**Kick-off: optical inspection and sorting machine**

Makers of washers, nuts and O-rings still check small batches by eye, and their customers no longer accept that. We will build a machine that takes loose parts in bulk, photographs each one and sorts it. Every machine is built to order for one customer and his parts. Plan for 40 a year.

**Parts and rate**
- First jobs: flat parts 10 to 14 mm across and 2 to 7 mm thick, at 300 a minute.
- Later jobs go up to 70 mm across, by changing or resetting guides and feeding parts. Up to 2 kg of parts may lie in the inspection area at once.

**Inspection**
- Six cameras see each part. Between them they cover the top, the underside and the edge.
- Movement may smear an image by 0.03 mm at most.
- The setter refocuses each camera by hand, over at least 130 mm in height and 40 mm across the line of parts.

**Sorting**
- Three bins, each loaded with up to 10 kg.
- A part without a clear verdict must never reach the good bin, even if the air fails.

**Site**
- Dry workshop with a level floor.
- Floor space 2.4 x 2.1 m with bins and keyboard in place; 2.4 m of headroom.
- At most 700 kg in all. Two people must be able to roll the main cabinet into place.
- Supply: 230 V single phase, 400 W in use, and compressed air at 5 bar.

**Safety**
- Opening any door of the cabinet stops the drives inside it and vents the air. Setting with the doors open is allowed only at reduced speed, while a control is held.

The operator needs a touchscreen, a monitor, a keyboard and an emergency stop. Layout, processes and suppliers are open.

# The design

**1. What 300 a minute means**

Five parts pass each second. If 14 mm parts leave the feeder touching, they need only 5 x 14 = 70 mm/s there. They must then be pulled apart, so that each picture and each air pulse meets one part. A 300 mm/s belt spaces them to 60 mm, and a 400 mm/s inspection surface to 80 mm.

**2. A glass ring carries the parts past the cameras**

A straight belt hides the underside. Two belts with a gap would show it, but a 10 mm washer tips or shifts in the gap, and its position is lost. A turning glass ring shows both faces, and one encoder locates a part for all six cameras.

The lights set its size. They are up to 100 mm wide, and six stations stand 33 degrees apart. On a 255 mm track radius the centres are 2 x 255 x sin 16.5° = 145 mm apart. On a 170 mm radius they would be 97 mm apart, too close for two neighbours' lights at the same height. The toughened ring is 600 x 360 x 10 mm.

**3. Turning the glass evenly**

- At 15 rpm the track runs at 0.255 x 1.57 = 0.40 m/s. A 50 µs flash gives 0.02 mm of smear.
- The turning parts weigh about 13 kg. If they and the 2 kg load all sat at the rim, inertia would be 15 x 0.3² = 1.35 kg m², and reaching speed in one second would take 2.1 N m.
- A 0.64 N m servo through a 32:1 reducer gives 0.64 x 32 x 0.94 = 19 N m. Its drive limits the peak to the reducer's 44 N m; the coupling takes 80. At speed it trips at 6 N m, which is 20 N at the rim, so a trapped finger stops the disc.
- Two preloaded 7208 bearings stand 90 mm apart in one steel housing. The rim magnifies their play 300/90 = 3.3 times, hence the preload.
- The encoder sits on the spindle, so reducer play does not shift the pictures. Its 20,000 counts give 0.08 mm each on the track.

**4. One plate holds everything that must stay in line**

Disc, cameras and ejectors are fixed to a 20 mm aluminium 6061-T6 plate, 1094 mm square, on two cross beams 920 mm apart. With about 150 kg in all, it sags about 0.3 mm as a simple beam. A 12 mm plate would sag about 1 mm. The belt's foot is screwed to the plate and to the frame's rail beside it, which is level with it. The frame is welded from S235 tube with 3 mm walls, 80 x 80 mm in the posts.

**5. The feeder stands apart, and the belt comes in at an angle**

A bowl that shakes at 50 Hz would shake the cameras and the parts on the glass if it stood on the cabinet. It has its own stand, and its outlet hangs 1.5 mm over the belt without touching.

The belt must meet the track at a tangent. Square to the cabinet, with the disc in the same place, the same belt and bowl would make the machine 2.14 m deep. As it is also 2.10 m wide, it would then fill or exceed the 2.1 m side of the floor space whichever way it is turned. At 50 degrees it is 1.86 m.

Leaf springs leaning at 22 degrees turn the magnet's pull into a twist with lift. The feeding stroke of 0.35 degrees takes an estimated 31 N m at resonance, against 60 available. The bowl is a change part, tooled for parts 9 to 16 mm across. An adjustable wiper, 1 to 10 mm high, passes one layer, and a 10 mm ledge passes one row.

**6. From belt to glass without tipping**

The head pulley's axis is 92 mm short of the glass rim along the belt's line. A PTFE-coated stainless ramp, 108 mm long and falling at 11 degrees, bridges this. Both its ends are ground to 0.1 mm. It is carried by the pulley's end plates, so it keeps its gap when the belt is tightened. A fence 0.2 mm above the glass then brings the parts on to the track. The lane sets from 10 to 80 mm, and the fence from 2 to 45 mm off the track.

**7. Camera slides for a setter's hand**

Motor axes would bring 12 drives for a job done once per batch. Ball rails would need separate brakes. Dovetails of hard-anodised aluminium with brass gibs can be locked by a thumb screw. M10 x 1.5 screws move them 1.5 mm a turn and hold by friction. Travel is 150 mm in height and 50 mm radially.

**8. Ejection that fails safe without air**

Three jets blow outward into three chutes. A 20 ms pulse lasts 8 mm of travel, well inside the 80 mm spacing. Behind the last jet a brush sweeps everything left on the track into the third chute. That bin takes rejects and unjudged parts, so lost air sends nothing to the good bin.

The longest bin arms are 25 x 25 x 2 mm tube. With 10 kg and the bin, each carries 52 N at 395 mm: 21 N m on 1,308 mm³, or 16 MPa. Even if one post took the moment of all three bins, 105 x (0.22 + 0.22 + 0.42) = 90 N m, its upper M6 screw, 38 mm above the rack bar's lower edge, would carry 2.4 kN.

**9. Power, stopping and cables**

Two contactors in series feed the disc, belt and feeder drives. The stop button and six coded door switches open them through a safety relay, which also vents the air. Each door's strike carries the coded actuator and is held by two one-way M4 screws through the door, set with threadlocker. Their heads show outside, but a glued strike that came off would stay on its magnet and report an open door as shut. In the key's set-up position the drives run at a tenth of the speed, only while start is held. The leads of the five upper cameras hang in loops beside their posts and drop through brushed bushes in the plate. No wire goes to the disc.

**Making, at 40 a year**

No dedicated moulds or press tools pay at this volume.
- Frame, stand and rack: sawn tube, drilled in jigs, welded and powder-coated. Thin walls take rivet nuts.
- Doors and panels: 1.5 mm sheet, laser-cut and folded.
- Slides: milled from bar, with dovetail and channel in one setting.
- Spindle and housing: turned from C45; the spindle's bearing seats are ground.
- Bowl: spun cone and flat laser-cut tracks in stainless 304, welded and lined.
- Feeder base: sand-cast iron, for mass.
- Belt guard: nylon powder printing.
- Bought: glass, bearings, drives, encoder, optics, valves, controls, castors.

**Assembly and service**

1. Weld and coat the frame; fit castors and base plate.
2. Build and preload the spindle on the bench; fit it, then encoder and drive.
3. Fit the bottom light and the chutes, whose ends reach under the glass, then carrier and glass.
4. Fit the six bench-built stations, then belt, fence and ejectors.
5. Fit floor, wired backplate, doors, panels, roof, keyboard tray and bin rack.
6. Build the feeder, set its magnet gap with the bowl on, and place it at the belt.
7. Test earthing and stops, calibrate, and run known parts.

The feeder's cover splits in two, so gap and springs can be reached with the bowl in place. The lower rear doors open on the disc drive and the bottom camera.

**Check against the brief**

- 300 a minute: spacing works out; the bowl's feed rate is to be tested.
- Part sizes: bowl and wiper settings cover the first jobs. Ejecting the 2 mm thick parts is to be tested, since the jets' axes lie 4 mm above the glass. If the air misses them, the jets must be tilted down. Lane and fence allow 70 mm; each such job needs its own bowl and a trial.
- 2 kg on the glass: met. Even at the rim, 112 mm from the clamp, 20 N over a 100 mm width gives 1.3 MPa, against 120 MPa for toughened glass.
- Six views: provided, with image quality to be tested. Three cameras look from above, one of them through a pericentric lens that takes in the edge all round; the others look from the side, from below and at a tilt. Smear: met, 0.02 mm, or 0.024 mm at the rim, of 0.03 mm allowed.
- Camera travel: met, 150 and 50 mm for the 130 and 40 mm asked.
- Bins: met by the longest arms, 16 MPa against S235's yield of 235 MPa. The rated pull of the rack's M6 rivet nuts must still be checked against 2.4 kN.
- No unjudged part in the good bin: not yet met. The layout provides for lost air, but the brush must still be tested with the thinnest parts. If any slip under, it must be lowered. Nothing yet detects a valve stuck open: the good chute needs a part sensor that stops the machine and shuts a flap ahead of the bin.
- Space: met, about 2.10 x 1.86 m and 2.11 m high, within 2.4 x 2.1 m and 2.4 m.
- Mass: about 600 kg by estimate; to be weighed.
- Rolling: to be tested. Four 250 kg castors carry a cabinet of about 470 kg.
- 400 W: to be tested. Rated loads add up to about 750 W, but the disc needs at most 19 x 1.57 = 30 W at its shaft, against its servo's 200 W. The feeder is rated at 300 VA, but its stroke takes only 0.5 x 31 x 0.0061 x 314 = 30 W. That leaves 750 - 170 - 270 = 310 W, and 90 W for losses in the drives, the magnet and the 24 V supply. If they lose more, the 90 W computer must give way to one that draws less. As this may slow the image analysis, it must be tried at 300 parts a minute.
- 230 V single phase: met, as the drives and the 24 V supply are rated for it.
- Air at 5 bar: to be tested with the heaviest parts; if the jets are too weak, they need a wider bore.
- Touchscreen, monitor, keyboard and emergency stop: provided, all on one side.
- Door stop and held set-up mode: provided; to be tested.

Weak spots, which stay open:
- The left infeed door opens only 15.5 degrees before it meets the belt; beyond that, feeder and belt must come away. It must be split at the top of its notch, 1242 mm above the floor and clear of belt and bowl, unless the customer, still to be asked, needs no more.
- The castors have no levelling feet. They must be added, or the customer asked how flat his floor is.
- The ramp depends on its PTFE coat. Wear must be tried before release, to set when the ramp is changed.
- The belt's lane has no lead-in for the swinging bowl outlet. This moves 2.4 mm each way, so the side guides must be flared.

design.py (build123d, millimetres) builds the pieces and their assembly, and ends with product, the parts list, where each made piece names the folder of its shop programs. Its other words: bodies: what moves as one, the first standing still; joins: how the copies of a body hold; joints: a tree, each at 0 in the pose drawn; stops: copies that meet at the end of a range; couples: gears, screws, belts and cables; springs: their two ends; cables: drawn only; order: each copy with the way it comes from, and how far; show: about six seconds of the product at work; carries: the load of its use; yearly: how many are made in a year; spec: the ratings, loads, sizes and flows of such a product; drives: what moves each axis; tools: tool points with their payload. Part 1 of 6:

FILE: design.py
"""Six-camera glass-disc sorting machine: bowl feeder, infeed belt, inspection cabinet and bins."""

import math
from collections import defaultdict
from contextlib import contextmanager

from build123d import *


# ---------------------------------------------------------------- sizes
PITCH = {3: 0.5, 4: 0.7, 5: 0.8, 6: 1, 8: 1.25, 10: 1.5, 12: 1.75, 16: 2}
CLEAR = {3: 3.4, 4: 4.5, 5: 5.5, 6: 6.6, 8: 9, 10: 11, 12: 13.5, 16: 17.5}
SINK = {5: (9.5, 5.5), 6: (11, 6.5)}  # counterbores for cap screws
RIVET_NUT = {4: (6.1, 9), 5: (7.1, 10), 6: (9.1, 11)}  # hole, and length as set
CLINCH = {3: (4.2, 6.3, 1.5), 4: (5.4, 7.9, 2), 5: (6.4, 8.7, 2)}  # hole, and the body's diameter and height
STUD_FLANGE = (7.5, 0.8)  # ISO 13918 weld stud M6
DOWELS = {3: 10, 4: 12}  # ISO 2338 m6, diameter and length
DOWEL_PLAY, DOWEL_FLOAT = 0.03, 1  # the second dowel of a pair enters a slot: so much wider and longer than the pin
EDGE_BREAK = 0.3  # on the cut edges that a hand meets; where the router or the tumbler breaks them it is not drawn
RIM_R = 0.5  # the bowl's walls, over which it is filled by hand, are rounded instead
SKIN, SHEET = 1.5, 2  # doors and panels; roof, floor, backplate and bowl

# Frame. Each side has its own coordinates: x to the right, y up from the floor, z outward from its face.
HALF, POST, RAIL_H, WALL, RAIL_R, POST_R = 630, 80, 40, 3, 6, 8
OPEN = HALF - POST
UNDER, DECK, ROOF = 80, 860, 1830
SILL, WAIST, LINTEL = UNDER + RAIL_H, DECK - POST, ROOF - RAIL_H
PAD, PAD_T, CASTOR_AT = 110, 12, 575
BEAM_Y, DECK_T = 460, 20  # cross beams and base plate
DECK_SCREWS, DECK_EARTH, FLOOR_EARTH = (-490, -250, 490), (390, 400), (200, 250)
FLOOR_GLANDS = {"mains": (180, 380), "feeder supply": (-420, -380), "feeder run": (-380, -380)}
DECK_POINTS = [Vector(x, s * BEAM_Y) for x in DECK_SCREWS for s in (-1, 1)]
LID_X, LID_IN, LID_EDGE = 300, 68, 58  # roof screws
STRIP_W, STRIP_T, STRIP_L = 30, 5, 1084
PANEL_X = (-532, -360, 277, 532)
PANEL_Y = (SILL + STRIP_W / 2, WAIST - STRIP_W / 2)

# Doors, panels and what they carry
GAP, WASHER, DOOR_D, PANEL_D = 3, 1.6, 25, 20
EDGE = OPEN - GAP
PIVOT_X, PIVOT_IN, PIVOT_THREAD = EDGE - 20, 12, 9  # concealed pivots
PIVOT_SHOULDERS = {"Lower pivot": 4, "Upper pivot": 6}  # the upper one takes up the frame's tolerance
CATCH_X, CATCH_D, CATCH_H, STRIKE, STRIKE_AT, TONGUE_Y = 45, 24, 16, (40, 12), (27, 9.5), 300
UPPER, LOWER = (DECK + WASHER, LINTEL - WASHER), (SILL + WASHER, WAIST - WASHER)
SEAM, CONSOLE, CONSOLE_TUBE, CONSOLE_L = -70, 1516, 25, 465
CONSOLE_X, CONSOLE_Y = (-537, -128), (CONSOLE + CONSOLE_TUBE / 2, LINTEL - STRIP_W / 2)
INFEED_NOTCH = (-210, 186, 1242)
OUTLET_NOTCH, GUARD_IN, GUARD_FOOT, GUARD_LAP, GUARD_SCREWS = (-190, 475, 1025), 29, 70, 12, (-175, 20, 250, 462)
STIFFENER, STIFFENER_X, STIFFENERS = (30, 20), 22, {"Short": 500, "Long": 740}
DOOR_SCREW, CLIP_SCREW = (-531, 882), (118, 521)
PULL, PULL_CUT, PULL_X, PULL_Y = (72, 122), (58.6, 108.6), 76, ((DECK + LINTEL) / 2, 457)
WINDOW_AT, WINDOW, WINDOW_LAP, WINDOW_T = (-327, 1204), (245, 452), 11, 4
MONITOR_AT, MONITOR, MONITOR_PANE, PANE_SCREW, VESA = (230, 1568), (490, 285, 45), (526, 306, 3), (255, 140), 100
HMI_AT, HMI, HMI_CUT, HMI_STUD = (-316, 1681), (226, 150, 6), (192, 138), (104, 55)
BUTTON_Y, BUTTON_X, BUTTON_PITCH, BUTTON_HOLE, CONTACTS_L, USB_X = 1565, -425, 55, 22.3, 42, -487
PILOT_AT, ISOLATOR_AT, LOCK_AT = (-275, 715), (-275, 611), (45, 154)
SWITCH_CLIP, MONITOR_CLIP, CLIP_Z = (-400, 535), (430, 1370), -SKIN - 36
TIES, TIE_DEPTH, SWITCH_TIE, MONITOR_TIE, LOCK_TIE = {"Cable tie": (10, 2.5), "Loom tie": (20, 12)}, -56, 680, 1200, (470, 380, 460)
LEAD_CLIP, LEAD_CLIP_EAR = 16, 16
GLAND_HOLE, FRAME_EARTH, SWITCH_EARTH, LOCK_EARTH, PANEL_EARTH = 16.3, 200, (-320, 440), (470, 300), (480, 200)
VENT_AT, VENT, VENT_CUT = (429, 680), 148, 125
EXIT_AT = (-429, 400)
SPEED_AT, SPEED_BOX, SPEED_GLAND = (166, 664), (118, 103, 50), (157, 568)
RECESS_AT, RECESS = (-212, 455), (345, 335, 140)
AIR_AT, AIR_OUT = (-280, 462), (-165, 482)
TRAY_AT, TRAY, TRAY_OFF = (118, 810), (640, 241, 25), 14
LAMP_AT, LAMP_D, LAMP_H = (412, -520), 80, 278

# Disc and its drive, with heights above the floor
GLASS_R, GLASS_BORE, GLASS_T, GLASS_TOP, TRACK = 300, 180, 10, 1070, 255
GASKET_T, GASKET_ROOM, GASKET_W = 2, 1.7, 7  # squeezed by 15%
CARRIER_R, CARRIER_T, RING_T, RING_SCREW_R, HUB_SCREW_R = 198, 20, 5, 165, 38
CARRIER_TOP = GLASS_TOP + GASKET_ROOM
CARRIER_LOW = CARRIER_TOP - CARRIER_T
BEARING = (40, 80, 18)  # 7208
BEARING_Z, CAP_GAP = (905, 995), 0.4  # the cap's spigot, not its flange, takes the screws' force
HOUSING_TOP, HOUSING_D, HOUSING_PILOT, HOUSING_FLANGE, HOUSING_SCREW_R, CAP_SCREW_R = 1015, 108, 96, (140, 15), 62, 47
CARRIER_HUB, CARRIER_STEP, LIGHTENING = GLASS_BORE - 1, GLASS_T + 2 * GASKET_ROOM, 80
SHOULDER_R, SPINDLE_FLANGE, SPINDLE_PILOT, REDUCER_PILOT = 35, (100, 14), 30, 40
ENCODER_SCREW_R, SPINDLE_END, DRIVE_PILLAR_R, SPIGOT, DISC_RATIO = 41, 766, 88, (12, 4), 32
PILLAR_D, PILLAR_THREAD, PILLARS = 20, 16, {"Drive": 136, "Short": 135, "Guide": 209, "Tall": 320}
SENSOR_POST, POST_DOWELS, WIDE_WASHER = (40, 20), [Vector(x, 0) for x in (-13, 13)], (6.4, 17, 3)
MOUNT_TOP, MOUNT_T = DECK - DECK_T - PILLARS["Drive"], 10

# Infeed belt: x along its travel from the tail pulley, y toward the disc, z up from the pulleys' axes
BELT_TAIL, BELT_ANGLE, BELT_L, BELT_W, BELT_T, PULLEY_D = (-217, -801, 1068), 50, 500, 80, 1.5, 46
BEAM_W, BEAM_H, BEAM_START, SLOT_LIP = 90, 45, 30, 3  # 45 x 90 profile, slot 8
CHEEK_R, CHEEK_L, CHEEK_T, CHEEK_SCREWS, GUIDE_SCREW_X = 34, 90, 10, (57, 77), 40
PART = 14  # the width of part that lane and fence are set for
LANES_FROM, LANES_TO, LANE, GUIDE_X, GUIDE_GAP, TAKE_UP, GUIDE_WASHER = 10, 80, PART + 6, (10, 612), 0.2, 3, (4.3, 20, 2)
ROLLER_BEARING, END_FLOAT, CHEEK_HOLE, CROWN_FLAT = (12, 28, 8), 0.3, 20, 18  # 6001
MOTOR_C, MOTOR_TILT, MOTOR_SCREW_R, MOTOR_LEAD_Y, TIMING_D = 82.5, 15, 35, -28, 25.5  # 245-5M belt on 16 teeth
COLUMN_X, COLUMN_W, COLUMN_SCREWS, STAY_X, JACK_X = 232, 55, (-32, -12, 12, 32), 68, 392
FOOT_X, FOOT_W, FOOT_T = (147, 357), 148, 15
FOOT_SCREWS = ((200, 65), (340, -55), (340, 55))
DISC_ON_BELT = (750, TRACK)  # the belt's middle is tangent to the track
KNIFE_ANGLE, KNIFE_GAP, KNIFE_EDGE, NOSE, BEAK, BEAK_LOW = 20, 0.2, 0.1, 20, (-12, 50), 5.5
RAMP_L, RAMP_W, RAMP_SLOPE, RAMP_SCREWS = 108, 114, 11, (20, 42)
FENCE_X, FENCE_LEAD, FENCE_BACK, FENCE_T, FENCE_SHIM, FENCE_PILLARS = (620, 765), (40, 6), 93, 6, 1.2, ((655, -85), (715, -85))
FENCE_OFFSETS = (2, 45)  # from the track to the fence's edge, least and most
REACH, REACH_T, TRIGGER_AT = 150, 6, (765, 0)

# Camera slides: x across the profile, y out of its back, z toward the handwheel
WAY_W, WAY_BACK, WAY_TIP, WAY_NECK, WAY_LEAN, SCREW_Y, WAY_CHANNEL = 45, 26, 36, 15, 30, 15, 20
POST_BAR, RAIL_BAR = 38, 60  # the depth of the bars that they are milled from
RISER, TICK_PITCH, TICK, TICK_ENDS = RAIL_BAR - WAY_TIP, 5, (1, 0.3), (17, 14)
WAY_PLAY, WAY_ROOM, GIB_T, GIB_H, GIB_Y = 0.04, 0.7, 1, 11, 31.6  # the gib's screws take up the room
CAR_W, CAR_FACE, CAR_L, CAR_SCREW_X, LOCK_Y, LOCK_Z = 70, 48, 40, 28, 31, 12
NUT_W, NUT_H, NUT_L, NUT_SCREWS = 16, 30, 26, (14, 0)
PORT, PLATE_T, COLLAR, LEAD = (16, 9), 8, 4, 1.5
RADIAL_TRAVEL, HEIGHT_TRAVEL, RAIL_L, RAIL_END, RAIL_SCREWS = 50, 150, 115, 145, ((16, -30), (-16, -95))
POST_BACK, POST_FOOT_T, POSTS = 116, 10, {"Long": 490, "Middle": 300, "Short": 215}
ARM_LEG, ARM_T, CLAMP_OFF, BARREL, CLAMP_T, CLAMP_DOWEL = 80, 10, 37, 35, 20, 7
ARM_PIVOT, ARM_SIDE = POST_BACK - CAR_FACE, 2 * CLAMP_OFF + ARM_T
LIGHT_SCREW, LIGHT_ARM_T, SIDE_SETBACK = 42.5, 10, 40
FIRST_STATION, STATION_PITCH = -22, 33
# view, post, travel left toward the handwheel, lens
STATIONS = (("top", "Long", 110, "Telecentric lens"), ("top", "Long", 110, "Macro lens"), ("side", "Middle", 140, "Telecentric lens"),
            ("bottom", "Short", 140, "Macro lens"), ("top", "Long", 110, "Pericentric lens"), ("tilted", "Long", 110, "Macro lens"))
SIDE_LIGHT_X, SIDE_REACH, SHELF_PILLAR, VIEW_HOLE, GROMMET_D = -46, 30, (95, -30), 100, 36

# Outlets, at angles about the disc
NOZZLES, NOZZLE_R, BRIDGE_T, BRIDGE_LEGS, BRIDGE_PILLAR_R = (166, 181, 196), 208, 8, (176.5, 195.5), 450
JET_AIMS, G_EIGHTH = (0, 0, 20), (9.73, 0.907)  # the last jet is turned toward the middle of its chute; the valves' ports are G1/8
WIPER_FROM, WIPER_TO = (238, 200), (298, 213)  # 39 degrees or more off the radius, so that the parts slide along it
CHUTES, CHUTE_W, CHUTE_SLOPE, CHUTE_AT, CHUTE_L = (167, 186, 205), 90, 19, (288, GLASS_TOP - GLASS_T - 5.5), {"Short": 560, "Long": 850}
SADDLE_R, SADDLE, SADDLE_SCREW, SADDLE_T = 565, (95, 40, 124), (32, 20), 3
# Bins and their rack on the outlet side
RACK_TOP, RACK_TUBE, RACK_SCREW_Y, ARMS = 760, 25, (722, 748), {"Short": 360, "Long": 560}
BIN, BINS = (300, 200, 255), ((-145, 220, "Short"), (145, 220, "Short"), (505, 420, "Long"))

# Backplate behind the lower doors, in the control side's coordinates
BACK_IN, BACK_W, BACK_FLANGE, BACK_TOP, BACK_GAP = 300, 1000, 36, DECK - DECK_T - POST, 10
BRACE, BRACE_SCREW, BRACE_SLOT = (40, 40, 55), (24, 38), 10  # width and legs; its screws; the slot takes up the welded frame's tolerance
DIN_Y, DIN_L, DIN_SCREWS, DUCT_X, DUCT_Y, DUCT = 650, 700, (-320, 0, 320), 400, 530, (60, 400, 60)
# x, width, height, depth
DIN_UNITS = {"Supply terminals": (-335, 30, 56, 52), "Main breaker": (-298, 36, 85, 72), "Branch breakers": (-250, 54, 85, 72), "Contactor": (-196, 45, 80, 85),
             "Mains terminals": (-100, 45, 56, 52), "Power supply": (-40, 63, 125, 113), "Safety relay": (22, 45, 100, 115), "PLC": (130, 160, 90, 85),
             "Terminal strip": (280, 126, 56, 45)}
# x, y, width, height, depth
WALL_UNITS = {"Mains filter": (-300, 430, 60, 100, 45), "Servo drive": (-190, 430, 55, 160, 140), "Computer": (225, 430, 220, 180, 85)}
BACK_GROMMETS, EARTH_AT = ((-190, 220), (-300, 220)), (300, 220)
BOARD_AT, BOARD, STANDOFF = (-20, 420), (170, 90, 1.6), 10
BOARD_PLUGS, TERMINAL_PITCH = {"supply": 60, "inputs": -40, "triggers": 27, "lights": -40, "valves": 28}, 5.08
BOARD_HOLES = [Vector(x, y) for x in (-80, 0, 80) for y in (-40, 40)]

# Bowl feeder: about its own axis, x along the belt, heights above the floor
BOWL_TO_TAIL = 396
STAND, STAND_TUBE, STAND_TOP, STAND_LOW, STAND_PAD = (635, 520), 40, 660, 175, (50, 12, 54)
TABLE, TABLE_Z, STUD_Y, SLEEVE = (635, 490, 12), 680, 170, (16, 1.5)
BUFFER, BUFFER_R, BUFFER_START = (80, 55), 155, 15
TABLE_EARTH, BASE_EARTH, STAND_TIE = (0, 205), (150, 90), 520
BASE_Z = TABLE_Z + TABLE[2] + BUFFER[1]
BASE_H, BASE_BAND, BASE_R, BASE_TOP_R = 50, 28, 198, 190
PACK_R, PACK_START, LEAN, LEAF, LEAF_BOLT, BLOCK, BLOCK_SCREW = 150, 75, 22, (60, 168, 3), (20, 70), (60, 30, 60), (13, 46)
LEAF_WAIST, LEAF_FLARE_R, LEAF_SCREW = (30, 72), 25, 10
# On nine leaves, 112 free, bowl and base swing against each other at 50 Hz; the controller follows that frequency.
LEAVES, LEAF_SPACER_T = 3, 1
PACK_T = LEAVES * LEAF[2] + (LEAVES + 1) * LEAF_SPACER_T
PACK_HALF = LEAF_BOLT[1] * math.cos(math.radians(LEAN)) + PACK_T / 2 * math.sin(math.radians(LEAN)) + BLOCK[1] / 2
TOP_Z = BASE_Z + BASE_H + 2 * PACK_HALF
TOP_R, TOP_T, TOE_R, TOE_W = 190, 20, 172, 20
MAGNET_GAP, MAGNET_H, MAGNET_STUD, ARMATURE_T, ARMATURE_SCREW = 0.7, 110, (62, 45), 20, 45
COVER_R, COVER_Z, COVER_GAP, COVER_SCREW_Z, COVER_NOTCH = 200, (760, 984), 0.15, 768, (30, 42)
COVER_EARTH, SEAM_STRIP, SEAM_Z, SEAM_SCREW = (240, 850), (16, 150), 875, (4.5, 55)
BOX, BOX_ANGLE, BOX_Z, BOX_LEAN, BOX_SCREW = (100, 180, 55), 278, 855, 6, 60
SEAT_Z = TOP_Z + TOP_T
SEAT_R, SEAT_H, SEAT_FLANGE = 150, 34, 165
FLOOR_Z = SEAT_Z + SEAT_H + SHEET
CONE_R, DOME_R, DOME_H, BOWL_WASHER = 150, 115, SEAT_H, (17, 30, 3)
SPIRAL_W, SPIRAL_RISE, SPIRAL_DROP, SPIRAL_FOOT, SPIRAL_END, FEATHER_EDGE = 30, 25, 5.5, 4, 140, 0.1
# For each flight: its ends, as angles from the level line of its plane; its first height over the floor; its rise
FLIGHTS = [(0, 50, FEATHER_EDGE - SHEET, 9), *[(-80, last, SPIRAL_FOOT + k * (SPIRAL_RISE - SPIRAL_DROP), rise) for k, (last, rise) in enumerate([(40, SPIRAL_RISE)] * 5 + [(15, 16)])]]
# The bowl is a change part, tooled for flat parts 9 to 16 across. On the last flight come a height wiper, a ledge, and a gate to the outer track.
SWEEP_AT, SWEEP_GAP, SWEEP_GAPS, SWEEP, SWEEP_TAB, SWEEP_ANGLE, SWEEP_SCREWS = 53, 8, (1, 10), (70, 34, 1), 20, 35, (16, 27)
LEDGE_W, LEDGE, GATE, LIP_R, OUTER_START, OUTLET_W = 10, (66, 76, 95, 100), (116, 141), 258, 105, 18
FILLING_LIP, FILLING_Z, FILLING_SLOPE = 10, 1158, 0.5
INNER_R, OUTER_R, OUTER_Z, OUTER_SWING, OUTER_LOW = 250, 300, 1110, 21, 325
CONE_H = INNER_R - CONE_R - SHEET / math.sqrt(2)
PAN_Z, PAN_ARC = 1058, (240, 318)
# angle, lower edge, upper edge
INNER_WALL = ((-30, 1106, 1118), (-FILLING_LIP, 1102, FILLING_Z), (FILLING_LIP, 1098, FILLING_Z), (40, 1092, 1166), (80, 1092, 1166), (GATE[0] - 0.1, 1092, 1166), (GATE[0], 1092, 1129),
              (GATE[1], 1092, 1134), (GATE[1] + 0.1, 1092, 1160), (180, 1092, 1155), (220, 1092, 1152), (258, 1092, 1150), (270, 1092, 1116))
OUTER_WALL = ((OUTER_START, 1121, 1166), (145, 1126, 1166), (180, 1125, 1160), (192, 1122, 1170),
              (220, 1100, 1175), (230, 1060, 1176), (236, 1056, 1148), (255, 1054, 1134), (269, 1052, 1118), (269.9, 1052, 1094), (295, 1052, 1094), (320, 1056, 1094))
WEIGHT, WEIGHT_SCREWS = ((232, 1064, 1098), (259, 1064, 1098)), ((236, 1081), (255, 1081))
OUTLET_Z, OUTLET_L, STRUT_D, STRUT_BEND, STRUT_Z, STRUT_R = 1094, BOWL_TO_TAIL + 3, 8, 12, 1032, 278

X, Y, Z = Vector(1, 0, 0), Vector(0, 1, 0), Vector(0, 0, 1)


# ---------------------------------------------------------------- places
def sin(angle):
    return math.sin(math.radians(angle))


def cos(angle):
    return math.cos(math.radians(angle))


def tan(angle):
    return math.tan(math.radians(angle))


def polar(radius, angle, z=0):
    return Vector(radius * cos(angle), radius * sin(angle), z)


def circle_of(count, radius, start=0, z=0):
    return [polar(radius, start + 360 * k / count, z) for k in range(count)]


def corners(x, y, z=0, at=(0, 0)):
    return [Vector(at[0] + i * x, at[1] + k * y, z) for i in (-1, 1) for k in (-1, 1)]


def axes(origin, x_dir, z_dir):
    return Plane(origin, x_dir, z_dir).location


def point(frame, *p):
    return (frame * Pos(Vector(*p))).position


def along(frame, way):
    return point(frame, way) - frame.position


SIDE = {name: Rot(0, 0, 90 * k) * axes((0, -HALF, 0), X, -Y) for k, name in enumerate(("infeed", "control", "rear", "outlet"))}
BACK = SIDE["control"] * Pos(0, 0, -BACK_IN)
BELT = Pos(BELT_TAIL) * Rot(0, 0, BELT_ANGLE)
DISC = Pos(point(BELT, *DISC_ON_BELT, -BELT_TAIL[2]))
FEEDER = BELT * Pos(-BOWL_TO_TAIL, (INNER_R + OUTER_R) / 2, -BELT_TAIL[2])
MOTOR = Pos(MOTOR_C * sin(MOTOR_TILT), 0, -MOTOR_C * cos(MOTOR_TILT)) * Rot(0, -MOTOR_TILT, 0)
RAMP = Pos(BELT_L, 0, 0) * Rot(0, KNIFE_ANGLE, 0) * Pos(0, 0, PULLEY_D / 2 + BELT_T + KNIFE_GAP + KNIFE_EDGE) * Rot(0, RAMP_SLOPE - KNIFE_ANGLE, 0)
CHUTE = Pos(CHUTE_AT[0], 0, CHUTE_AT[1]) * Rot(0, CHUTE_SLOPE, 0)
WIPER = axes(polar(*WIPER_FROM), polar(*WIPER_TO) - polar(*WIPER_FROM), Z)
WIPER_L = round((polar(*WIPER_TO) - polar(*WIPER_FROM)).length)
MANIFOLD = Rot(0, 0, BRIDGE_LEGS[0]) * Pos(350, 0)
BOX_PLACE = Rot(0, 0, BOX_ANGLE) * axes((COVER_R, 0, BOX_Z), Y, X) * Rot(0, 0, -BOX_LEAN)
PACKS = [Rot(0, 0, PACK_START + 120 * k) * Pos(PACK_R, 0, TOP_Z - PACK_HALF) for k in range(3)]
BLOCK_PLACE = Pos(point(Rot(LEAN, 0, 0), 0, -PACK_T / 2, -LEAF_BOLT[1]))
RAIL_PLACE = axes((RAIL_END, 0, RISER), Y, X)
TABLE_CLIPS = [Pos(TABLE[0] / 2 - 22, -100), Rot(0, 0, BELT_ANGLE) * Pos(22, -150) * Rot(0, 0, 253)]


def sight(k):
    """Station k's point on the track, on the base plate, with x pointing outward."""
    return DISC * Rot(0, 0, FIRST_STATION + STATION_PITCH * k) * Pos(TRACK, 0, DECK)


def station(k):
    """Where station k's slides stand; the bottom view's hang under the base plate."""
    return sight(k) * {"top": Pos(), "tilted": Pos(0, -ARM_SIDE), "side": Pos(SIDE_SETBACK, -ARM_SIDE),
                       "bottom": Pos(0, ARM_SIDE, -DECK_T) * Rot(180, 0, 0)}[STATIONS[k][0]]


def level(p):
    return Vector(p.X, p.Y, 0)


GUIDE_PILLARS = [level(point(BELT, *p)) for p in FENCE_PILLARS]
TALL_PILLARS = [point(DISC, polar(BRIDGE_PILLAR_R, a)) for a in BRIDGE_LEGS]
SENSOR_POSTS = [place * Pos(-REACH, 0, DECK - place.position.Z) for place in (BELT * Pos(*TRIGGER_AT) * Rot(0, 0, 90), sight(2) * Pos(SIDE_LIGHT_X, 0) * Rot(0, 0, SIDE_REACH + 180))]
SHELF_AT = level(point(sight(3), *SHELF_PILLAR))
STATION_WAYS = [level(point(station(k), *{"side": (110, 150), "tilted": (250, 72)}.get(view, (150, 72)))) for k, (view, *_) in enumerate(STATIONS)]
BELT_WAY, AIR_WAY, LEFT_WAY, PANEL_WAY, RIGHT_WAY = Vector(150, -512), point(DISC, polar(520, 157)), Vector(500, -390), Vector(500, -325), Vector(500, 390)
GROMMETS = [*STATION_WAYS, BELT_WAY, AIR_WAY, LEFT_WAY, PANEL_WAY, RIGHT_WAY]
SADDLES = {a: [DISC * Rot(0, 0, a) * Pos(SADDLE_R, 0) * Rot(0, 0, turn) * Pos(0, -CHUTE_W / 2) for turn in (0, 180)] for a in CHUTES}
SADDLE_HOLES = [Vector(s * SADDLE_SCREW[0], SADDLE_SCREW[1]) for s in (-1, 1)]
SADDLE_POINTS = [point(place, p) for pair in SADDLES.values() for place in pair for p in SADDLE_HOLES]
FOOT_POINTS = [level(point(BELT, *p)) for p in FOOT_SCREWS]


# ---------------------------------------------------------------- features
def thread(points, way, d, depth, male=False, pitch=None):
    """Threads that start at the points and run along way."""
    return [{"male": male, "d": d, "pitch": pitch or PITCH[d], "from": list(Vector(p)), "to": list(Vector(p) + way * depth)} for p in points]


def drill(points, way, d, depth, mode=Mode.SUBTRACT):
    """Holes that enter at the points and run along way."""
    with Locations([Plane(Vector(p), z_dir=way).location for p in points]):
        Cylinder(d / 2, depth, align=(Align.CENTER, Align.CENTER, Align.MIN), mode=mode)


def boss(points, way, d, height):
    drill(points, way, d, height, Mode.ADD)


def tap(points, way, size, depth):
    """Blind tapped holes, drilled three pitches deeper than their thread."""
    drill(points, way, size, depth)
    drill(points, way, round(size - PITCH[size] + 0.01, 1), depth + 3 * PITCH[size])


def sink(points, way, size, depth):
    drill(points, way, CLEAR[size], depth)
    drill(points, way, *SINK[size])


def dowel_slot(pair, way, d, depth):
    """The seat of a pair's second dowel, which runs along way. It points at the first: its flanks set the angle, and its length takes up their distance."""
    with BuildSketch(Plane(pair[1], pair[1] - pair[0], way)) as plan:
        SlotCenterToCenter(DOWEL_FLOAT, d + DOWEL_PLAY)
    extrude(plan.sketch, depth, mode=Mode.SUBTRACT)


def threads_of(piece):
    """The listed threads of a bought unit, plain at their major diameter."""
    for t in THREADS[piece]:
        run = Vector(t["to"]) - Vector(t["from"])
        drill([t["from"]], run.normalized(), t["d"], run.length, Mode.ADD if t["male"] else Mode.SUBTRACT)


def slab(width, height, z0, z1, at=(0, 0), radius=0, mode=Mode.ADD):
    """A rectangle about at, extruded from z0 to z1."""
    with BuildSketch(Plane.XY.offset(z0)) as plan:
        with Locations(tuple(at)):
            RectangleRounded(width, height, radius) if radius else Rectangle(width, height)
    extrude(plan.sketch, z1 - z0, mode=mode)


def prism(plane, outline, length, radius=0, mode=Mode.ADD):
    """A polygon on the plane, its corners rounded by radius, extruded along the plane's normal."""
    with BuildSketch(plane) as plan:
        Polygon(*outline, align=None)
        if radius:
            fillet(plan.vertices(), radius)
    extrude(plan.sketch, length, dir=plane.z_dir, mode=mode)


def turned(profile, mode=Mode.ADD):
    """A closed profile of (radius, z), revolved about z."""
    with BuildSketch(Plane.XZ) as half:
        Polygon(*profile, align=None)
    revolve(half.sketch, Axis.Z, mode=mode)


def steps(start, *lands, edge=0.5):
    """The outside of a solid shaft from z = start through lands of (diameter, end z), each outer corner chamfered."""
    radii, profile, z = [0, *[d / 2 for d, _ in lands], 0], [(0, start)], start
    for k, (_, end) in enumerate(lands, 1):
        r = radii[k]
        profile += [(r - edge, z), (r, z + edge)] if r > radii[k - 1] + edge else [(r, z)]
        profile += [(r, end - edge), (r - edge, end)] if r > radii[k + 1] + edge else [(r, end)]
        z = end
    return profile + [(0, z)]


def tube(width, height, length, wall, radius, plane=Plane.YZ):
    """Rectangular hollow section about the origin, along the plane's normal."""
    with BuildSketch(plane) as section:
        RectangleRounded(width, height, radius)
        RectangleRounded(width - 2 * wall, height - 2 * wall, radius - wall, mode=Mode.SUBTRACT)
    extrude(section.sketch, length / 2, both=True)


def strip(path, thickness, radius, plane):
    """The section of sheet whose middle follows the path, bent with that inside radius."""
    with BuildSketch(plane) as section:
        with BuildLine():
            FilletPolyline(*path, radius=radius + thickness / 2)
        trace(line_width=thickness)
    return section.sketch


def flange(a, b, depth, t):
    """Folds the edge from a to b of a sheet between z = -t and 0 down to -depth. The sheet lies to the left; inside radius t."""
    run = Vector(b) - Vector(a)
    with BuildSketch(Plane(Vector(a), run.cross(Z), -run)) as section:
        with BuildLine():
            RadiusArc((0, 0), (2 * t, -2 * t), 2 * t)
            Polyline((2 * t, -2 * t), (2 * t, -depth), (t, -depth), (t, -2 * t))
            RadiusArc((t, -2 * t), (0, -t), -t)
            Line((0, -t), (0, 0))
        make_face()
    extrude(section.sketch, run.length, dir=run)


def pan(x0, x1, y0, y1, depth, t=SKIN, sides="SENW"):
    """A sheet with its face on z = 0 and the named sides folded down to -depth; the sizes are over the folds."""
    x0, x1, y0, y1 = (v + way * 2 * t * (side in sides) for v, way, side in ((x0, 1, "W"), (x1, -1, "E"), (y0, 1, "S"), (y1, -1, "N")))
    slab(x1 - x0, y1 - y0, -t, 0, ((x0 + x1) / 2, (y0 + y1) / 2))
    for side, a, b in (("S", (x0, y0), (x1, y0)), ("E", (x1, y0), (x1, y1)), ("N", (x1, y1), (x0, y1)), ("W", (x0, y1), (x0, y0))):
        if side in sides:
            flange(a, b, depth, t)


def cut_out(size, at, radius=0, t=SKIN):
    slab(*size[:2], -t, 0, at, radius, Mode.SUBTRACT)


def dressed(blank, where=lambda p: True, rounded=False):
    """Sheet that fits neither tumbler nor router has its cut edges broken by hand; where picks them by their middles."""
    with BuildPart() as piece:
        add(blank)
        normals = defaultdict(list)
        for face in piece.faces():
            for edge in face.edges():
                normals[edge].append(face.normal_at(edge @ 0.5))
        sharp = [edge for edge, n in normals.items() if abs(n[0].dot(n[-1])) < 0.5]
        edges = [edge for edge in sharp if edge.length > 2 * SHEET and not edge.is_closed and where(edge @ 0.5)]
        if rounded:
            fillet(edges, RIM_R)
        else:
            chamfer(edges, EDGE_BREAK)
    return piece.part


def pillar_holes(points, z, depth):
    drill([Vector(p) + Z * z for p in points], -Z, CLEAR[6], depth)


THREADS = {
    "Castor": thread([(0, 0, 0)], Z, 12, 20, True),
    **{name: thread([(0, 0, 0)], -Z, 6, PIVOT_THREAD, True) for name in PIVOT_SHOULDERS},
    **{f"Rivet nut M{size}": thread([(0, 0, 0)], -Z, size, length) for size, (_, length) in RIVET_NUT.items()},
    "Weld stud": thread([(0, 0, STUD_FLANGE[1])], Z, 6, 10, True),
    "Loom tie": thread([(0, 0, 1)], Z, 6, 11),
    "Cable clip": thread([(0, 0, -1)], -Z, 6, 11),
    "Strike": thread([(-12, 0, 0), (12, 0, 0)], -Z, 4, 10),
    "One-way screw": thread([(0, 0, 0)], -Z, 4, 10, True),
    "Touchscreen": thread(corners(*HMI_STUD), -Z, 4, 10, True),
    "Monitor": thread(corners(VESA / 2, VESA / 2, -MONITOR[2]), Z, 4, 8),
    **{name: thread([(0, 0, 0)], -Z, 22, 14, True, 1.5) for name in ("Green button", "Black button", "Selector", "Key selector", "Stop button", "USB port", "Pilot lamp", "Isolator plate", "Cam lock")},
    "Isolator body": thread([(0, 0, 0)], -Z, 22, 13, False, 1.5),
    "Ring nut": thread([(0, 0, 0)], -Z, 22, 5, False, 1.5),
    "Gland": thread([(0, 0, 0)], -Z, 16, 8, True, 1.5),
    "Gland nut": thread([(0, 0, 0)], -Z, 16, 5, False, 1.5),
    "Belt controller": thread([(-40, 0, 0), (40, 0, 0)], Z, 4, 10),
    "Air set": thread([(0, 20, 0), (0, 45, 0)], Z, 4, 10),
    "Lamp base": thread([(-18, 0, 0), (18, 0, 0)], Z, 4, 10),
    "Locknut": thread([(0, 0, 0)], Z, 40, 9, False, 1.5),
    "Reducer case": thread(circle_of(4, 26, 45), -Z, 5, 10) + thread(circle_of(4, 35, 45, -95), Z, 5, 12),
    **{name: thread([(0, 0, -COLLAR)], -Z, 10, travel + NUT_L + 12, True) for name, travel in (("Radial screw", RADIAL_TRAVEL), ("Height screw", HEIGHT_TRAVEL))},
    "Lock screw": thread([(0, 0, 0)], -Z, 5, 20, True),
    **{name: thread([(0, 0, 30)], Z, 25.4, 4, True, 0.794) for name in ("Telecentric lens", "Pericentric lens")},  # C-mount, 1 inch x 32
    "Macro lens": thread([(0, 0, 30)], Z, 25.4, 4, True, 0.794) + thread([(0, 0, -70)], Z, 37, 5, False, 0.75),
    "Camera": thread([(0, 0, 0)], Z, 25.4, 6, False, 0.794),
    "Spot ring": thread([(0, 0, 0)], Z, 37, 4, True, 0.75),
    **{name: thread([(-LIGHT_SCREW, 0, 0), (LIGHT_SCREW, 0, 0)], Z, 4, 9) for name in ("Ring light", "Backlight")},
    "Trigger sensor": thread(circle_of(2, 10, 90), Z, 4, 9),
    "Side light": thread(circle_of(2, 10, SIDE_REACH + 90), -Z, 4, 9),
    "Double slot nut": thread([(-10, 0, 0), (10, 0, 0)], -Z, 6, 6.5),
    "Slot nut": thread([(0, 0, 0)], -Z, 6, 6.5),
    "Belt motor": thread(circle_of(4, MOTOR_SCREW_R, 45), -Z, 4, 10),
    "Timing pulley": thread([(10, 0, 18)], -X, 4, 5.5),
    "Jet": thread([(0, 0, 0)], Z, 5, 5, True),
    "Valve": thread([(0, 0, 0)], Z, G_EIGHTH[0], 9, False, G_EIGHTH[1]),
    "Wiper": thread([(15, 0, 0), (45, 0, 0)], -Z, 4, 10),
    "Levelling foot": thread([(0, 0, 24)], Z, 12, 70, True),
    "Buffer": thread([(0, 0, 0)], Z, 8, 16) + thread([(0, 0, BUFFER[1])], Z, 8, 14, True),
    "Armature": thread([(-ARMATURE_SCREW, 0, 0), (ARMATURE_SCREW, 0, 0)], -Z, 8, 14),
    "Feeder controller": thread(circle_of(2, BOX_SCREW, 90 + BOX_LEAN), Z, 4, 10),
}


# ---------------------------------------------------------------- frame
def make_post():
    with BuildPart() as post:
        tube(POST, POST, ROOF - WALL - UNDER, WALL, POST_R, Plane.XY)
    return post.part


def make_rack_post():
    """The two posts that carry the bin rack; one jig drills both."""
    with BuildPart() as post:
        add(make_post())
        nut_holes("Rack post")
    return post.part


def make_post_cap():
    with BuildPart() as cap:
        slab(POST, POST, 0, WALL, radius=POST_R)
    return cap.part


def make_castor_pad():
    with BuildPart() as pad:
        slab(PAD, PAD, 0, PAD_T, radius=POST_R)
        drill([(0, 0, 0)], Z, 12, PAD_T)
    return pad.part


BRACKET_T, BRACKET_H, BRACKET_SCREW, TRAY_SCREWS = 3, 60, (22, 18), (34, 62)
BRACKET_Y = TRAY_AT[1] + TRAY[2] / 2 + 2
BACK_SCREW_X, CONSOLE_MIDDLE = HALF - BACK_IN - BACK_FLANGE + 14, CONSOLE_L / 2 - OPEN
GUARD_HOLES = [(x, GUARD_FOOT - 14) for x in GUARD_SCREWS]
PIVOTS = [(s * PIVOT_X, PIVOT_IN) for s in (-1, 1)]


def catch_holes(middle):
    return [(middle + s * CATCH_X, DOOR_D + CATCH_D / 2) for s in (-1, 1)]


def on_rail(y, holes, size):
    """Holes at (x, depth behind the face) in a rail's top or bottom, which lies at y."""
    return [Vector(x, y, POST / 2 - depth) for x, depth in holes], Y * math.copysign(1, y), size


# The tubes' walls are too thin to tap, and take rivet nuts: points, outward way, thread
NUT_HOLES = {
    "Rack post": [([Vector(-POST / 2, 0, y - (ROOF - WALL + UNDER) / 2) for y in RACK_SCREW_Y], -X, 6)],
    "Roof rail": [on_rail(RAIL_H / 2, [(s * LID_X, LID_IN) for s in (-1, 1)], 5), on_rail(-RAIL_H / 2, PIVOTS, 6), on_rail(-RAIL_H / 2, catch_holes(0), 4)],
    "Sill rail": [on_rail(RAIL_H / 2, PIVOTS, 6), on_rail(RAIL_H / 2, catch_holes(0), 4)],
    "Waist rail": [on_rail(POST / 2, PIVOTS, 6), on_rail(POST / 2, GUARD_HOLES, 5)],
    "Rear rail": [on_rail(POST / 2, PIVOTS, 6), on_rail(-POST / 2, PIVOTS, 6)],
    "Infeed rail": [on_rail(POST / 2, PIVOTS + [(p.X, p.Y + HALF) for p in FOOT_POINTS[:2]], 6)],
    "Control rail": [on_rail(POST / 2, PIVOTS, 6), on_rail(-POST / 2, PIVOTS, 6), on_rail(POST / 2, catch_holes(SEAM), 4),
                     (corners(TRAY[0] / 2 + BRACKET_T - BRACKET_SCREW[0], BRACKET_SCREW[1], POST / 2, (TRAY_AT[0], BRACKET_Y - WAIST - POST / 2)), Z, 6)],
    "Cross beam": [([Vector(x, 0, POST / 2) for x in DECK_SCREWS], Z, 6), ([Vector(HALF - BACK_IN + BRACE_SCREW[0], 0, -POST / 2)], -Z, 6)],
    "Floor beam": [([Vector(x, 0, RAIL_H / 2) for x in DECK_SCREWS], Z, 5), ([Vector(BACK_SCREW_X, 0, RAIL_H / 2)], Z, 6)],
    "Console rail": [([Vector(x - CONSOLE_MIDDLE, 0, CONSOLE_TUBE / 2) for x in CONSOLE_X], Z, 5),
                     ([Vector(-PIVOT_X - CONSOLE_MIDDLE, -CONSOLE_TUBE / 2, SKIN + CONSOLE_TUBE / 2 - PIVOT_IN)], -Y, 6)],
}


def nut_holes(piece):
    for points, out, size in NUT_HOLES.get(piece, ()):
        drill(points, -out, RIVET_NUT[size][0], WALL)


def rail(piece, along_y, along_z=POST):
    """A tube along x between two posts or rails."""
    with BuildPart() as bar:
        tube(along_y, along_z, 2 * OPEN, WALL, RAIL_R)
        nut_holes(piece)
    return bar.part


def make_roof_rail():
    return rail("Roof rail", RAIL_H)


def make_base_rail():
    return rail("Base rail", RAIL_H)


def make_sill_rail():
    return rail("Sill rail", RAIL_H)


def make_waist_rail():
    return rail("Waist rail", POST)


def make_rear_rail():
    return rail("Rear rail", POST)


def make_infeed_rail():
    return rail("Infeed rail", POST)


def make_control_rail():
    return rail("Control rail", POST)


def make_cross_beam():
    """Carries the base plate and the top of the backplate"""
    return rail("Cross beam", RAIL_H)


def make_floor_beam():
    return rail("Floor beam", POST, RAIL_H)


def make_panel_strip():
    with BuildPart() as bar:
        slab(STRIP_L, STRIP_W, -STRIP_T, 0)
        drill([(x, 0, 0) for x in PANEL_X], -Z, 5, STRIP_T)
    return bar.part


def make_console_strip():
    with BuildPart() as bar:
        slab(CONSOLE_X[1] - CONSOLE_X[0] + 24, STRIP_W, -STRIP_T, 0)
        drill([(x - sum(CONSOLE_X) / 2, 0, 0) for x in CONSOLE_X], -Z, 5, STRIP_T)
    return bar.part


def make_console_rail():
    """Carries the control panel's lower edge and the window door's upper pivot"""
    with BuildPart() as bar:
        tube(CONSOLE_TUBE, CONSOLE_TUBE, CONSOLE_L, WALL, WALL + 1)
        nut_holes("Console rail")
    return bar.part


# ---------------------------------------------------------------- doors and panels, in their side's coordinates
LID_SCREWS = [point(Rot(0, 0, 90 * k), s * LID_X, LID_IN - HALF) for k in range(4) for s in (-1, 1)]


def make_roof():
    with BuildPart() as roof:
        slab(2 * (HALF - LID_EDGE), 2 * (HALF - LID_EDGE), 0, SHEET, radius=POST_R)
        drill(LID_SCREWS, Z, CLEAR[6], SHEET)
        drill([LAMP_AT], Z, 14, SHEET)
        drill([Vector(LAMP_AT) + Vector(t["from"]) for t in THREADS["Lamp base"]], Z, CLEAR[4], SHEET)
    return roof.part


def make_floor():
    with BuildPart() as floor:
        slab(2 * EDGE, 2 * EDGE, 0, SHEET)
        drill(DECK_POINTS, Z, CLEAR[6], SHEET)
        drill(FLOOR_GLANDS.values(), Z, GLAND_HOLE, SHEET)
        drill([(BACK_SCREW_X, s * BEAM_Y) for s in (-1, 1)], Z, CLEAR[6], SHEET)
    return floor.part


def strike_at(side, heights, seam):
    """A strike sits at its door's free edge: at the top where the catch hangs from the roof rail, else at the bottom."""
    low, high = heights
    return seam + side * STRIKE_AT[0], high - STRIKE_AT[1] if heights == UPPER and not seam else low + STRIKE_AT[1]


def door(side, heights, seam=0, pull_y=PULL_Y[0], notch=None):
    """A folded door from the post on that side (-1 left, 1 right) to the seam, with the holes for its pivots and strike and the cut-out for its pull."""
    pan(*sorted((side * EDGE, seam + side * GAP / 2)), *heights, DOOR_D)
    drill([(side * PIVOT_X, heights[0], -PIVOT_IN)], Y, 8.3, heights[1] - heights[0])
    cut_out(PULL_CUT, (seam + side * PULL_X, pull_y))
    drill(fixings("Strike", strike_at(side, heights, seam)), -Z, CLEAR[4], SKIN)
    if notch:
        slab(notch[1] - notch[0], 2 * (notch[2] - DECK), -DOOR_D, 0, (sum(notch[:2]) / 2, DECK), 12, Mode.SUBTRACT)


def notch_edges(notch):
    """Picks the edges of a door's notch, which has no fold."""
    left, right, top = notch
    return lambda p: left - 1 < p.X < right + 1 and p.Y < top + 1 and p.Z > -2 * SKIN


def left_infeed_door_blank():
    with BuildPart() as leaf:
        door(-1, UPPER, notch=INFEED_NOTCH)
        drill([DOOR_SCREW], -Z, CLEAR[5], SKIN)
    return leaf.part


def make_left_infeed_door():
    return dressed(left_infeed_door_blank(), notch_edges(INFEED_NOTCH))


def right_infeed_door_blank():
    with BuildPart() as leaf:
        door(1, UPPER, notch=INFEED_NOTCH)
    return leaf.part


def make_right_infeed_door():
    return dressed(right_infeed_door_blank(), notch_edges(INFEED_NOTCH))


def make_left_outlet_door():
    with BuildPart() as leaf:
        door(-1, UPPER, notch=OUTLET_NOTCH)
    return leaf.part


def make_right_outlet_door():
    with BuildPart() as leaf:
        door(1, UPPER, notch=OUTLET_NOTCH)
    return leaf.part


def make_left_rear_door():
    with BuildPart() as leaf:
        door(-1, UPPER)
    return leaf.part


def make_right_rear_door():
    with BuildPart() as leaf:
        door(1, UPPER)
    return leaf.part


def make_left_lower_rear_door():
    """Opens, with the right one, on the bottom view's slides and the disc's drive"""
    with BuildPart() as leaf:
        door(-1, LOWER, pull_y=sum(LOWER) / 2)
    return leaf.part


def make_right_lower_rear_door():
    with BuildPart() as leaf:
        door(1, LOWER, pull_y=sum(LOWER) / 2)
    return leaf.part


def stiffener(length):
    """A closed section, plug-welded along a door's free edge: it is 33 times as stiff in twist as the pan"""
    with BuildPart() as bar:
        tube(*STIFFENER, length, SHEET, 2 * SHEET, Plane.XZ)
    return bar.part


def make_short_stiffener():
    return stiffener(STIFFENERS["Short"])


def make_long_stiffener():
    return stiffener(STIFFENERS["Long"])


def oblong(less, z0, z1, at=(0, 0), mode=Mode.ADD):
    """The window's outline, smaller by less all round."""
    with BuildSketch(Plane.XY.offset(z0)) as plan:
        with Locations(at):
            SlotOverall(WINDOW[1] - 2 * less, WINDOW[0] - 2 * less, rotation=90)
    extrude(plan.sketch, z1 - z0, mode=mode)


def make_window_door():
    with BuildPart() as leaf:
        door(-1, (UPPER[0], CONSOLE - WASHER), SEAM)
        oblong(WINDOW_LAP, -SKIN, 0, WINDOW_AT, Mode.SUBTRACT)
    return leaf.part


def make_window_pane():
    with BuildPart() as pane:
        oblong(2 * WINDOW_LAP + 1.5, 0, WINDOW_T)
    return pane.part


def make_monitor_door():
    with BuildPart() as leaf:
        door(1, UPPER, SEAM)
        cut_out((MONITOR[0] + 4, MONITOR[1] + 4), MONITOR_AT, 3)
        drill(corners(*PANE_SCREW, at=MONITOR_AT), -Z, CLEAR[4], SKIN)
    return leaf.part


def make_monitor_pane():
    with BuildPart() as pane:
        slab(*MONITOR_PANE[:2], 0, MONITOR_PANE[2], radius=3)
        drill(corners(*PANE_SCREW), Z, CLEAR[5], MONITOR_PANE[2])
    return pane.part


def make_monitor_strap():
    """A hat across the monitor's back, spot-welded inside the door; VESA 100"""
    foot, back, leg = -SKIN / 2, -MONITOR[2] - SKIN / 2, MONITOR[1] / 2 + 18
    with BuildPart() as strap:
        extrude(strip([(-leg - 28, foot), (-leg, foot), (-leg, back), (leg, back), (leg, foot), (leg + 28, foot)], SKIN, SKIN, Plane.YZ), 70, both=True)
        drill(corners(VESA / 2, VESA / 2, -MONITOR[2]), -Z, CLEAR[4], SKIN)
    return strap.part


def make_switch_door():
    with BuildPart() as leaf:
        door(-1, LOWER, pull_y=PULL_Y[1])
        drill([PILOT_AT, ISOLATOR_AT], -Z, BUTTON_HOLE, SKIN)
    return leaf.part


def make_door_tongue():
    """Spot-welded to the switch door; it lies behind the lock door, so that the one key shuts both over the mains"""
    web, back = -GAP / 2 - SKIN - SHEET / 2, -DOOR_D - 1.5 * SHEET
    with BuildPart() as tongue:
        extrude(strip([(web, -6), (web, back), (16, back)], SHEET, SHEET, Plane.XZ), 40, both=True)
    return tongue.part


def make_lock_door():
    with BuildPart() as leaf:
        door(1, LOWER, pull_y=PULL_Y[1])
        drill([LOCK_AT], -Z, BUTTON_HOLE, SKIN)
    return leaf.part


BUTTONS = [(BUTTON_X + k * BUTTON_PITCH, BUTTON_Y) for k in range(6)]
CONSOLE_SCREWS = [(x, y, 0) for x in CONSOLE_X for y in CONSOLE_Y]
PANEL_SCREWS = [(x, y, 0) for x in PANEL_X for y in PANEL_Y]


def make_control_panel():
    with BuildPart() as panel:
        pan(-EDGE, SEAM - GAP / 2, CONSOLE + 1, UPPER[1], PANEL_D, sides="E")
        cut_out(HMI_CUT, HMI_AT, 1)
        drill(corners(*HMI_STUD, at=HMI_AT), -Z, CLEAR[4], SKIN)
        drill([*BUTTONS, (USB_X, BUTTON_Y)], -Z, BUTTON_HOLE, SKIN)
        drill(CONSOLE_SCREWS, -Z, CLEAR[6], SKIN)
    return panel.part


def lower_panel():
    pan(-EDGE, EDGE, SILL + GAP, WAIST - GAP, PANEL_D, sides="EW")
    drill(PANEL_SCREWS, -Z, CLEAR[6], SKIN)


def fixings(piece, at, z=0):
    """Where the screws of a bought unit that stands at at meet the sheet."""
    return [Vector(at[0] + t["from"][0], at[1] + t["from"][1], z) for t in THREADS[piece]]


def make_infeed_panel():
    with BuildPart() as panel:
        lower_panel()
        cut_out((RECESS[0] - 2 * SKIN, RECESS[1] - 2 * SKIN), RECESS_AT, 10)
        cut_out((VENT_CUT, VENT_CUT), VENT_AT)
        drill(fixings("Belt controller", SPEED_AT), -Z, CLEAR[4], SKIN)
        drill([SPEED_GLAND], -Z, GLAND_HOLE, SKIN)
        drill([CLIP_SCREW], -Z, CLEAR[5], SKIN)
        drill([SPEED_AT], -Z, 24, SKIN)  # for the controller's rear plugs
    return panel.part

def make_recess():
    """The air set's box, welded behind the infeed panel; z = 0 is the back of its back wall."""
    with BuildPart() as box:
        pan(-RECESS[0] / 2, RECESS[0] / 2, -RECESS[1] / 2, RECESS[1] / 2, RECESS[2])
        drill([(RECESS_AT[0] - p.X, p.Y - RECESS_AT[1]) for p in fixings("Air set", AIR_AT)], -Z, CLEAR[4], SKIN)
        drill([(RECESS_AT[0] - AIR_OUT[0], AIR_OUT[1] - RECESS_AT[1])], -Z, GROMMET_D, SKIN)
    return box.part


def make_outlet_panel():
    with BuildPart() as panel:
        lower_panel()
        cut_out((VENT_CUT, VENT_CUT), EXIT_AT)
    return panel.part


def tray_blank():
    with BuildPart() as tray:
        pan(-TRAY[0] / 2, TRAY[0] / 2, TRAY_OFF, TRAY_OFF + TRAY[1], TRAY[2], SHEET)
        drill([(-TRAY[0] / 2, y, TRAY_AT[1] - BRACKET_Y) for y in TRAY_SCREWS], X, CLEAR[5], TRAY[0])
    return tray.part


def make_tray():
    """The keyboard tray, drawn upside down."""
    return dressed(tray_blank())


def make_tray_bracket():
    """An angle with a tapered nose; z = 0 lies on the waist rail and x = 0 is its outside."""
    t, half, nose = BRACKET_T, BRACKET_H / 2, TRAY_SCREWS[1] + 14
    with BuildPart() as bracket:
        extrude(strip([(36, t / 2), (t / 2, t / 2), (t / 2, nose)], t, t, Plane.XZ), half, both=True)
        for s in (-1, 1):
            prism(Plane.YZ, [(s * half, nose - 30), (s * half, nose), (s * 14, nose)], t, mode=Mode.SUBTRACT)
        drill([(BRACKET_SCREW[0], s * BRACKET_SCREW[1], 0) for s in (-1, 1)], Z, CLEAR[6], t)
        drill([(0, 0, z) for z in TRAY_SCREWS], X, CLINCH[5][0], t)
    return bracket.part


# ---------------------------------------------------------------- electrical backplate
def unit_screws(piece):
    x, y, width, height, _ = WALL_UNITS[piece]
    return corners(width / 2 - 12, height / 2 + 7, at=(x, y)) if width > 100 else [Vector(x, y + s * (height / 2 + 7)) for s in (-1, 1)]


DUCT_SCREWS = corners(DUCT_X, DUCT[1] / 2 - 40, at=(0, DUCT_Y))
BACK_NUTS = {4: [*[Vector(x, DIN_Y) for x in DIN_SCREWS], *DUCT_SCREWS, *[p for unit in WALL_UNITS for p in unit_screws(unit)]], 3: [p + Vector(BOARD_AT) for p in BOARD_HOLES],
             5: [Vector(s * BEAM_Y, BACK_TOP - BRACE_SCREW[1]) for s in (-1, 1)]}


def make_backplate():
    with BuildPart() as plate:
        pan(-BACK_W / 2, BACK_W / 2, SILL + SHEET, BACK_TOP - BACK_GAP, BACK_FLANGE, SHEET, "NS")
        drill([(s * BEAM_Y, SILL, BACK_SCREW_X + BACK_IN - HALF) for s in (-1, 1)], Y, CLEAR[6], 2 * SHEET)
        for size, points in BACK_NUTS.items():
            drill(points, -Z, CLINCH[size][0], SHEET)
        drill(BACK_GROMMETS, -Z, GROMMET_D, SHEET)
        drill([EARTH_AT], -Z, CLEAR[6], SHEET)
    return plate.part


def make_backplate_brace():
    """Hangs under a cross beam, which is y = 0, and holds the backplate's top."""
    t = BRACKET_T
    with BuildPart() as brace:
        extrude(strip([(-BRACE[2], t / 2), (-t / 2, t / 2), (-t / 2, BRACE[1])], t, t, Plane.YZ), BRACE[0] / 2, both=True)
        drill([(0, 0, BRACE_SCREW[0])], -Y, CLEAR[6], t)
        with BuildSketch():
            with Locations((0, -BRACE_SCREW[1])):
                SlotCenterToCenter(BRACE_SLOT, CLEAR[5], rotation=90)
        extrude(amount=t, mode=Mode.SUBTRACT)
    return brace.part


def make_strobe_board():
    with BuildPart() as board:
        slab(*BOARD[:2], 0, BOARD[2])
        drill(BOARD_HOLES, Z, 3.2, BOARD[2])
    return board.part


# ---------------------------------------------------------------- bin rack
RACK_Y = sum(RACK_SCREW_Y) / 2


def make_rack_bar():
    """Across the outlet side's posts; the screws pass its outer wall and bear on the inner one"""
    with BuildPart() as bar:
        tube(2 * RACK_TUBE, RACK_TUBE, 2 * HALF, WALL, WALL + 2)
        holes = corners(HALF - POST / 2, RACK_SCREW_Y[1] - RACK_Y, RACK_TUBE / 2)
        drill(holes, -Z, 11, WALL)
        drill(holes, -Z, CLEAR[6], RACK_TUBE)
    return bar.part


def rack_arm(length):
    with BuildPart() as arm:
        tube(RACK_TUBE, RACK_TUBE, length, SHEET, 2 * SHEET, Plane.XY)
    return arm.part


def make_short_rack_arm():
    return rack_arm(ARMS["Short"])


def make_long_rack_arm():
    return rack_arm(ARMS["Long"])


def make_bin_stop():
    """Between two arms; a bin that is pushed home against it stands under its chute"""
    return rack_arm(BIN[1])


# ---------------------------------------------------------------- base plate and disc
def rail_points(k):
    return [point(station(k) * RAIL_PLACE, x, 0, z) for x, z in RAIL_SCREWS]


DRIVE_PILLARS = [point(DISC, p) for p in circle_of(4, DRIVE_PILLAR_R, 45)]
DECK_DOWELS, DECK_SLOT = [[level(point(post, p)) for p in POST_DOWELS] for post in SENSOR_POSTS], 6


def make_base_plate():
    with BuildPart() as plate:
        slab(2 * EDGE, 2 * EDGE, -DECK_T, 0)
        sink(DECK_POINTS, -Z, 6, DECK_T)
        drill([DISC.position], -Z, HOUSING_PILOT, DECK_T)
        drill([*[point(DISC, p) for p in circle_of(6, HOUSING_SCREW_R)], FOOT_POINTS[2], DECK_EARTH], -Z, 6, DECK_T)
        drill(DRIVE_PILLARS, -Z, SPIGOT[0], DECK_T)
        pillar_holes([*GUIDE_PILLARS, *TALL_PILLARS, *[level(post.position) for post in SENSOR_POSTS], SHELF_AT], 0, DECK_T)
        for pair in DECK_DOWELS:
            drill(pair[:1], -Z, 4, DECK_T)
            dowel_slot(pair, -Z, 4, DECK_SLOT)
        drill([*[level(p) for k in range(len(STATIONS)) for p in rail_points(k)], *SADDLE_POINTS], -Z, CLEAR[5], DECK_T)
        drill([level(sight(3).position)], -Z, VIEW_HOLE, DECK_T)
        drill(GROMMETS, -Z, GROMMET_D, DECK_T)
    return plate.part


def make_housing():
    """Both bearings go into one bore from above; z = 0 lies on the base plate.
    Through the cross holes a pin holds the locknut while the spindle is turned to preload them, and a key then reaches the nut's set screw."""
    top, seat, (flange_d, flange_t) = HOUSING_TOP - CAP_GAP - DECK, BEARING_Z[0] - DECK, HOUSING_FLANGE
    with BuildPart() as housing:
        turned(steps(-DECK_T, (HOUSING_PILOT - 0.1, 0), (flange_d, flange_t), (HOUSING_D, top), edge=1))
        turned([(0, -DECK_T), (SHOULDER_R, -DECK_T), (SHOULDER_R, seat), (BEARING[1] / 2, seat), (BEARING[1] / 2, top - 1), (BEARING[1] / 2 + 1, top), (0, top)], Mode.SUBTRACT)
        drill(circle_of(6, HOUSING_SCREW_R), Z, CLEAR[6], flange_t)
        drill([(0, -HOUSING_D / 2, seat - 6.5)], Y, 11, HOUSING_D)
        tap(circle_of(4, CAP_SCREW_R, 45, top), -Z, 5, 12)
        tap(circle_of(2, ENCODER_SCREW_R, 0, -DECK_T), Z, 4, 10)
    return housing.part


def make_bearing_spacer():
    length, outer = BEARING_Z[1] - BEARING_Z[0] - BEARING[2], BEARING[1] / 2 - 0.1
    with BuildPart() as spacer:
        turned([(SHOULDER_R, 0), (outer - 0.5, 0), (outer, 0.5), (outer, length - 0.5), (outer - 0.5, length), (SHOULDER_R, length)])
    return spacer.part


def make_bearing_cap():
    with BuildPart() as cap:
        turned(steps(BEARING_Z[1] + BEARING[2] - HOUSING_TOP, (BEARING[1] - 0.1, 0), (HOUSING_D, 8)))
        drill([(0, 0, 8)], -Z, 51, 12)
        drill([(0, 0, 0)], -Z, 2 * SHOULDER_R, 2)
        drill(circle_of(4, CAP_SCREW_R, 45), Z, CLEAR[5], 8)
    return cap.part


SPINDLE_THREAD = (BEARING_Z[0] - 13, BEARING_Z[0] + 3)  # M40 x 1.5 for a KMK 8 locknut


def make_spindle():
    """z = 0 is the floor. The lower bearing slides on its seat, so that the locknut can preload the pair."""
    low, high = BEARING_Z
    with BuildPart() as spindle:
        turned(steps(SPINDLE_END, (19.98, SPINDLE_THREAD[0]), (BEARING[0] - 0.01, high - 2), (BEARING[0] + 0.01, high + BEARING[2]),
                     (50, CARRIER_LOW - SPINDLE_FLANGE[1]), (SPINDLE_FLANGE[0], CARRIER_LOW), (SPINDLE_PILOT - 0.02, CARRIER_LOW + 8), edge=1))
        drill(circle_of(6, HUB_SCREW_R, 0, CARRIER_LOW), -Z, 6, SPINDLE_FLANGE[1])
    return spindle.part


def carrier_blank():
    with BuildPart() as blank:
        boss([(0, 0, 0)], -Z, 2 * CARRIER_R, CARRIER_T)
        drill(circle_of(6, 105, 30), -Z, LIGHTENING, CARRIER_T)
    return blank.part


def make_carrier():
    with BuildPart() as carrier:
        add(carrier_blank())
        turned([(CARRIER_HUB, 0), (CARRIER_HUB, -CARRIER_STEP), (CARRIER_R, -CARRIER_STEP), (CARRIER_R, 0)], Mode.SUBTRACT)
        drill([(0, 0, 0)], -Z, SPINDLE_PILOT, CARRIER_T)
        sink(circle_of(6, HUB_SCREW_R), -Z, 6, CARRIER_T)
        drill(circle_of(8, RING_SCREW_R), -Z, 5, CARRIER_T)
    return carrier.part


def ring(outer, inner, thickness):
    with BuildSketch() as plan:
        Circle(outer)
        Circle(inner, mode=Mode.SUBTRACT)
    extrude(plan.sketch, thickness)
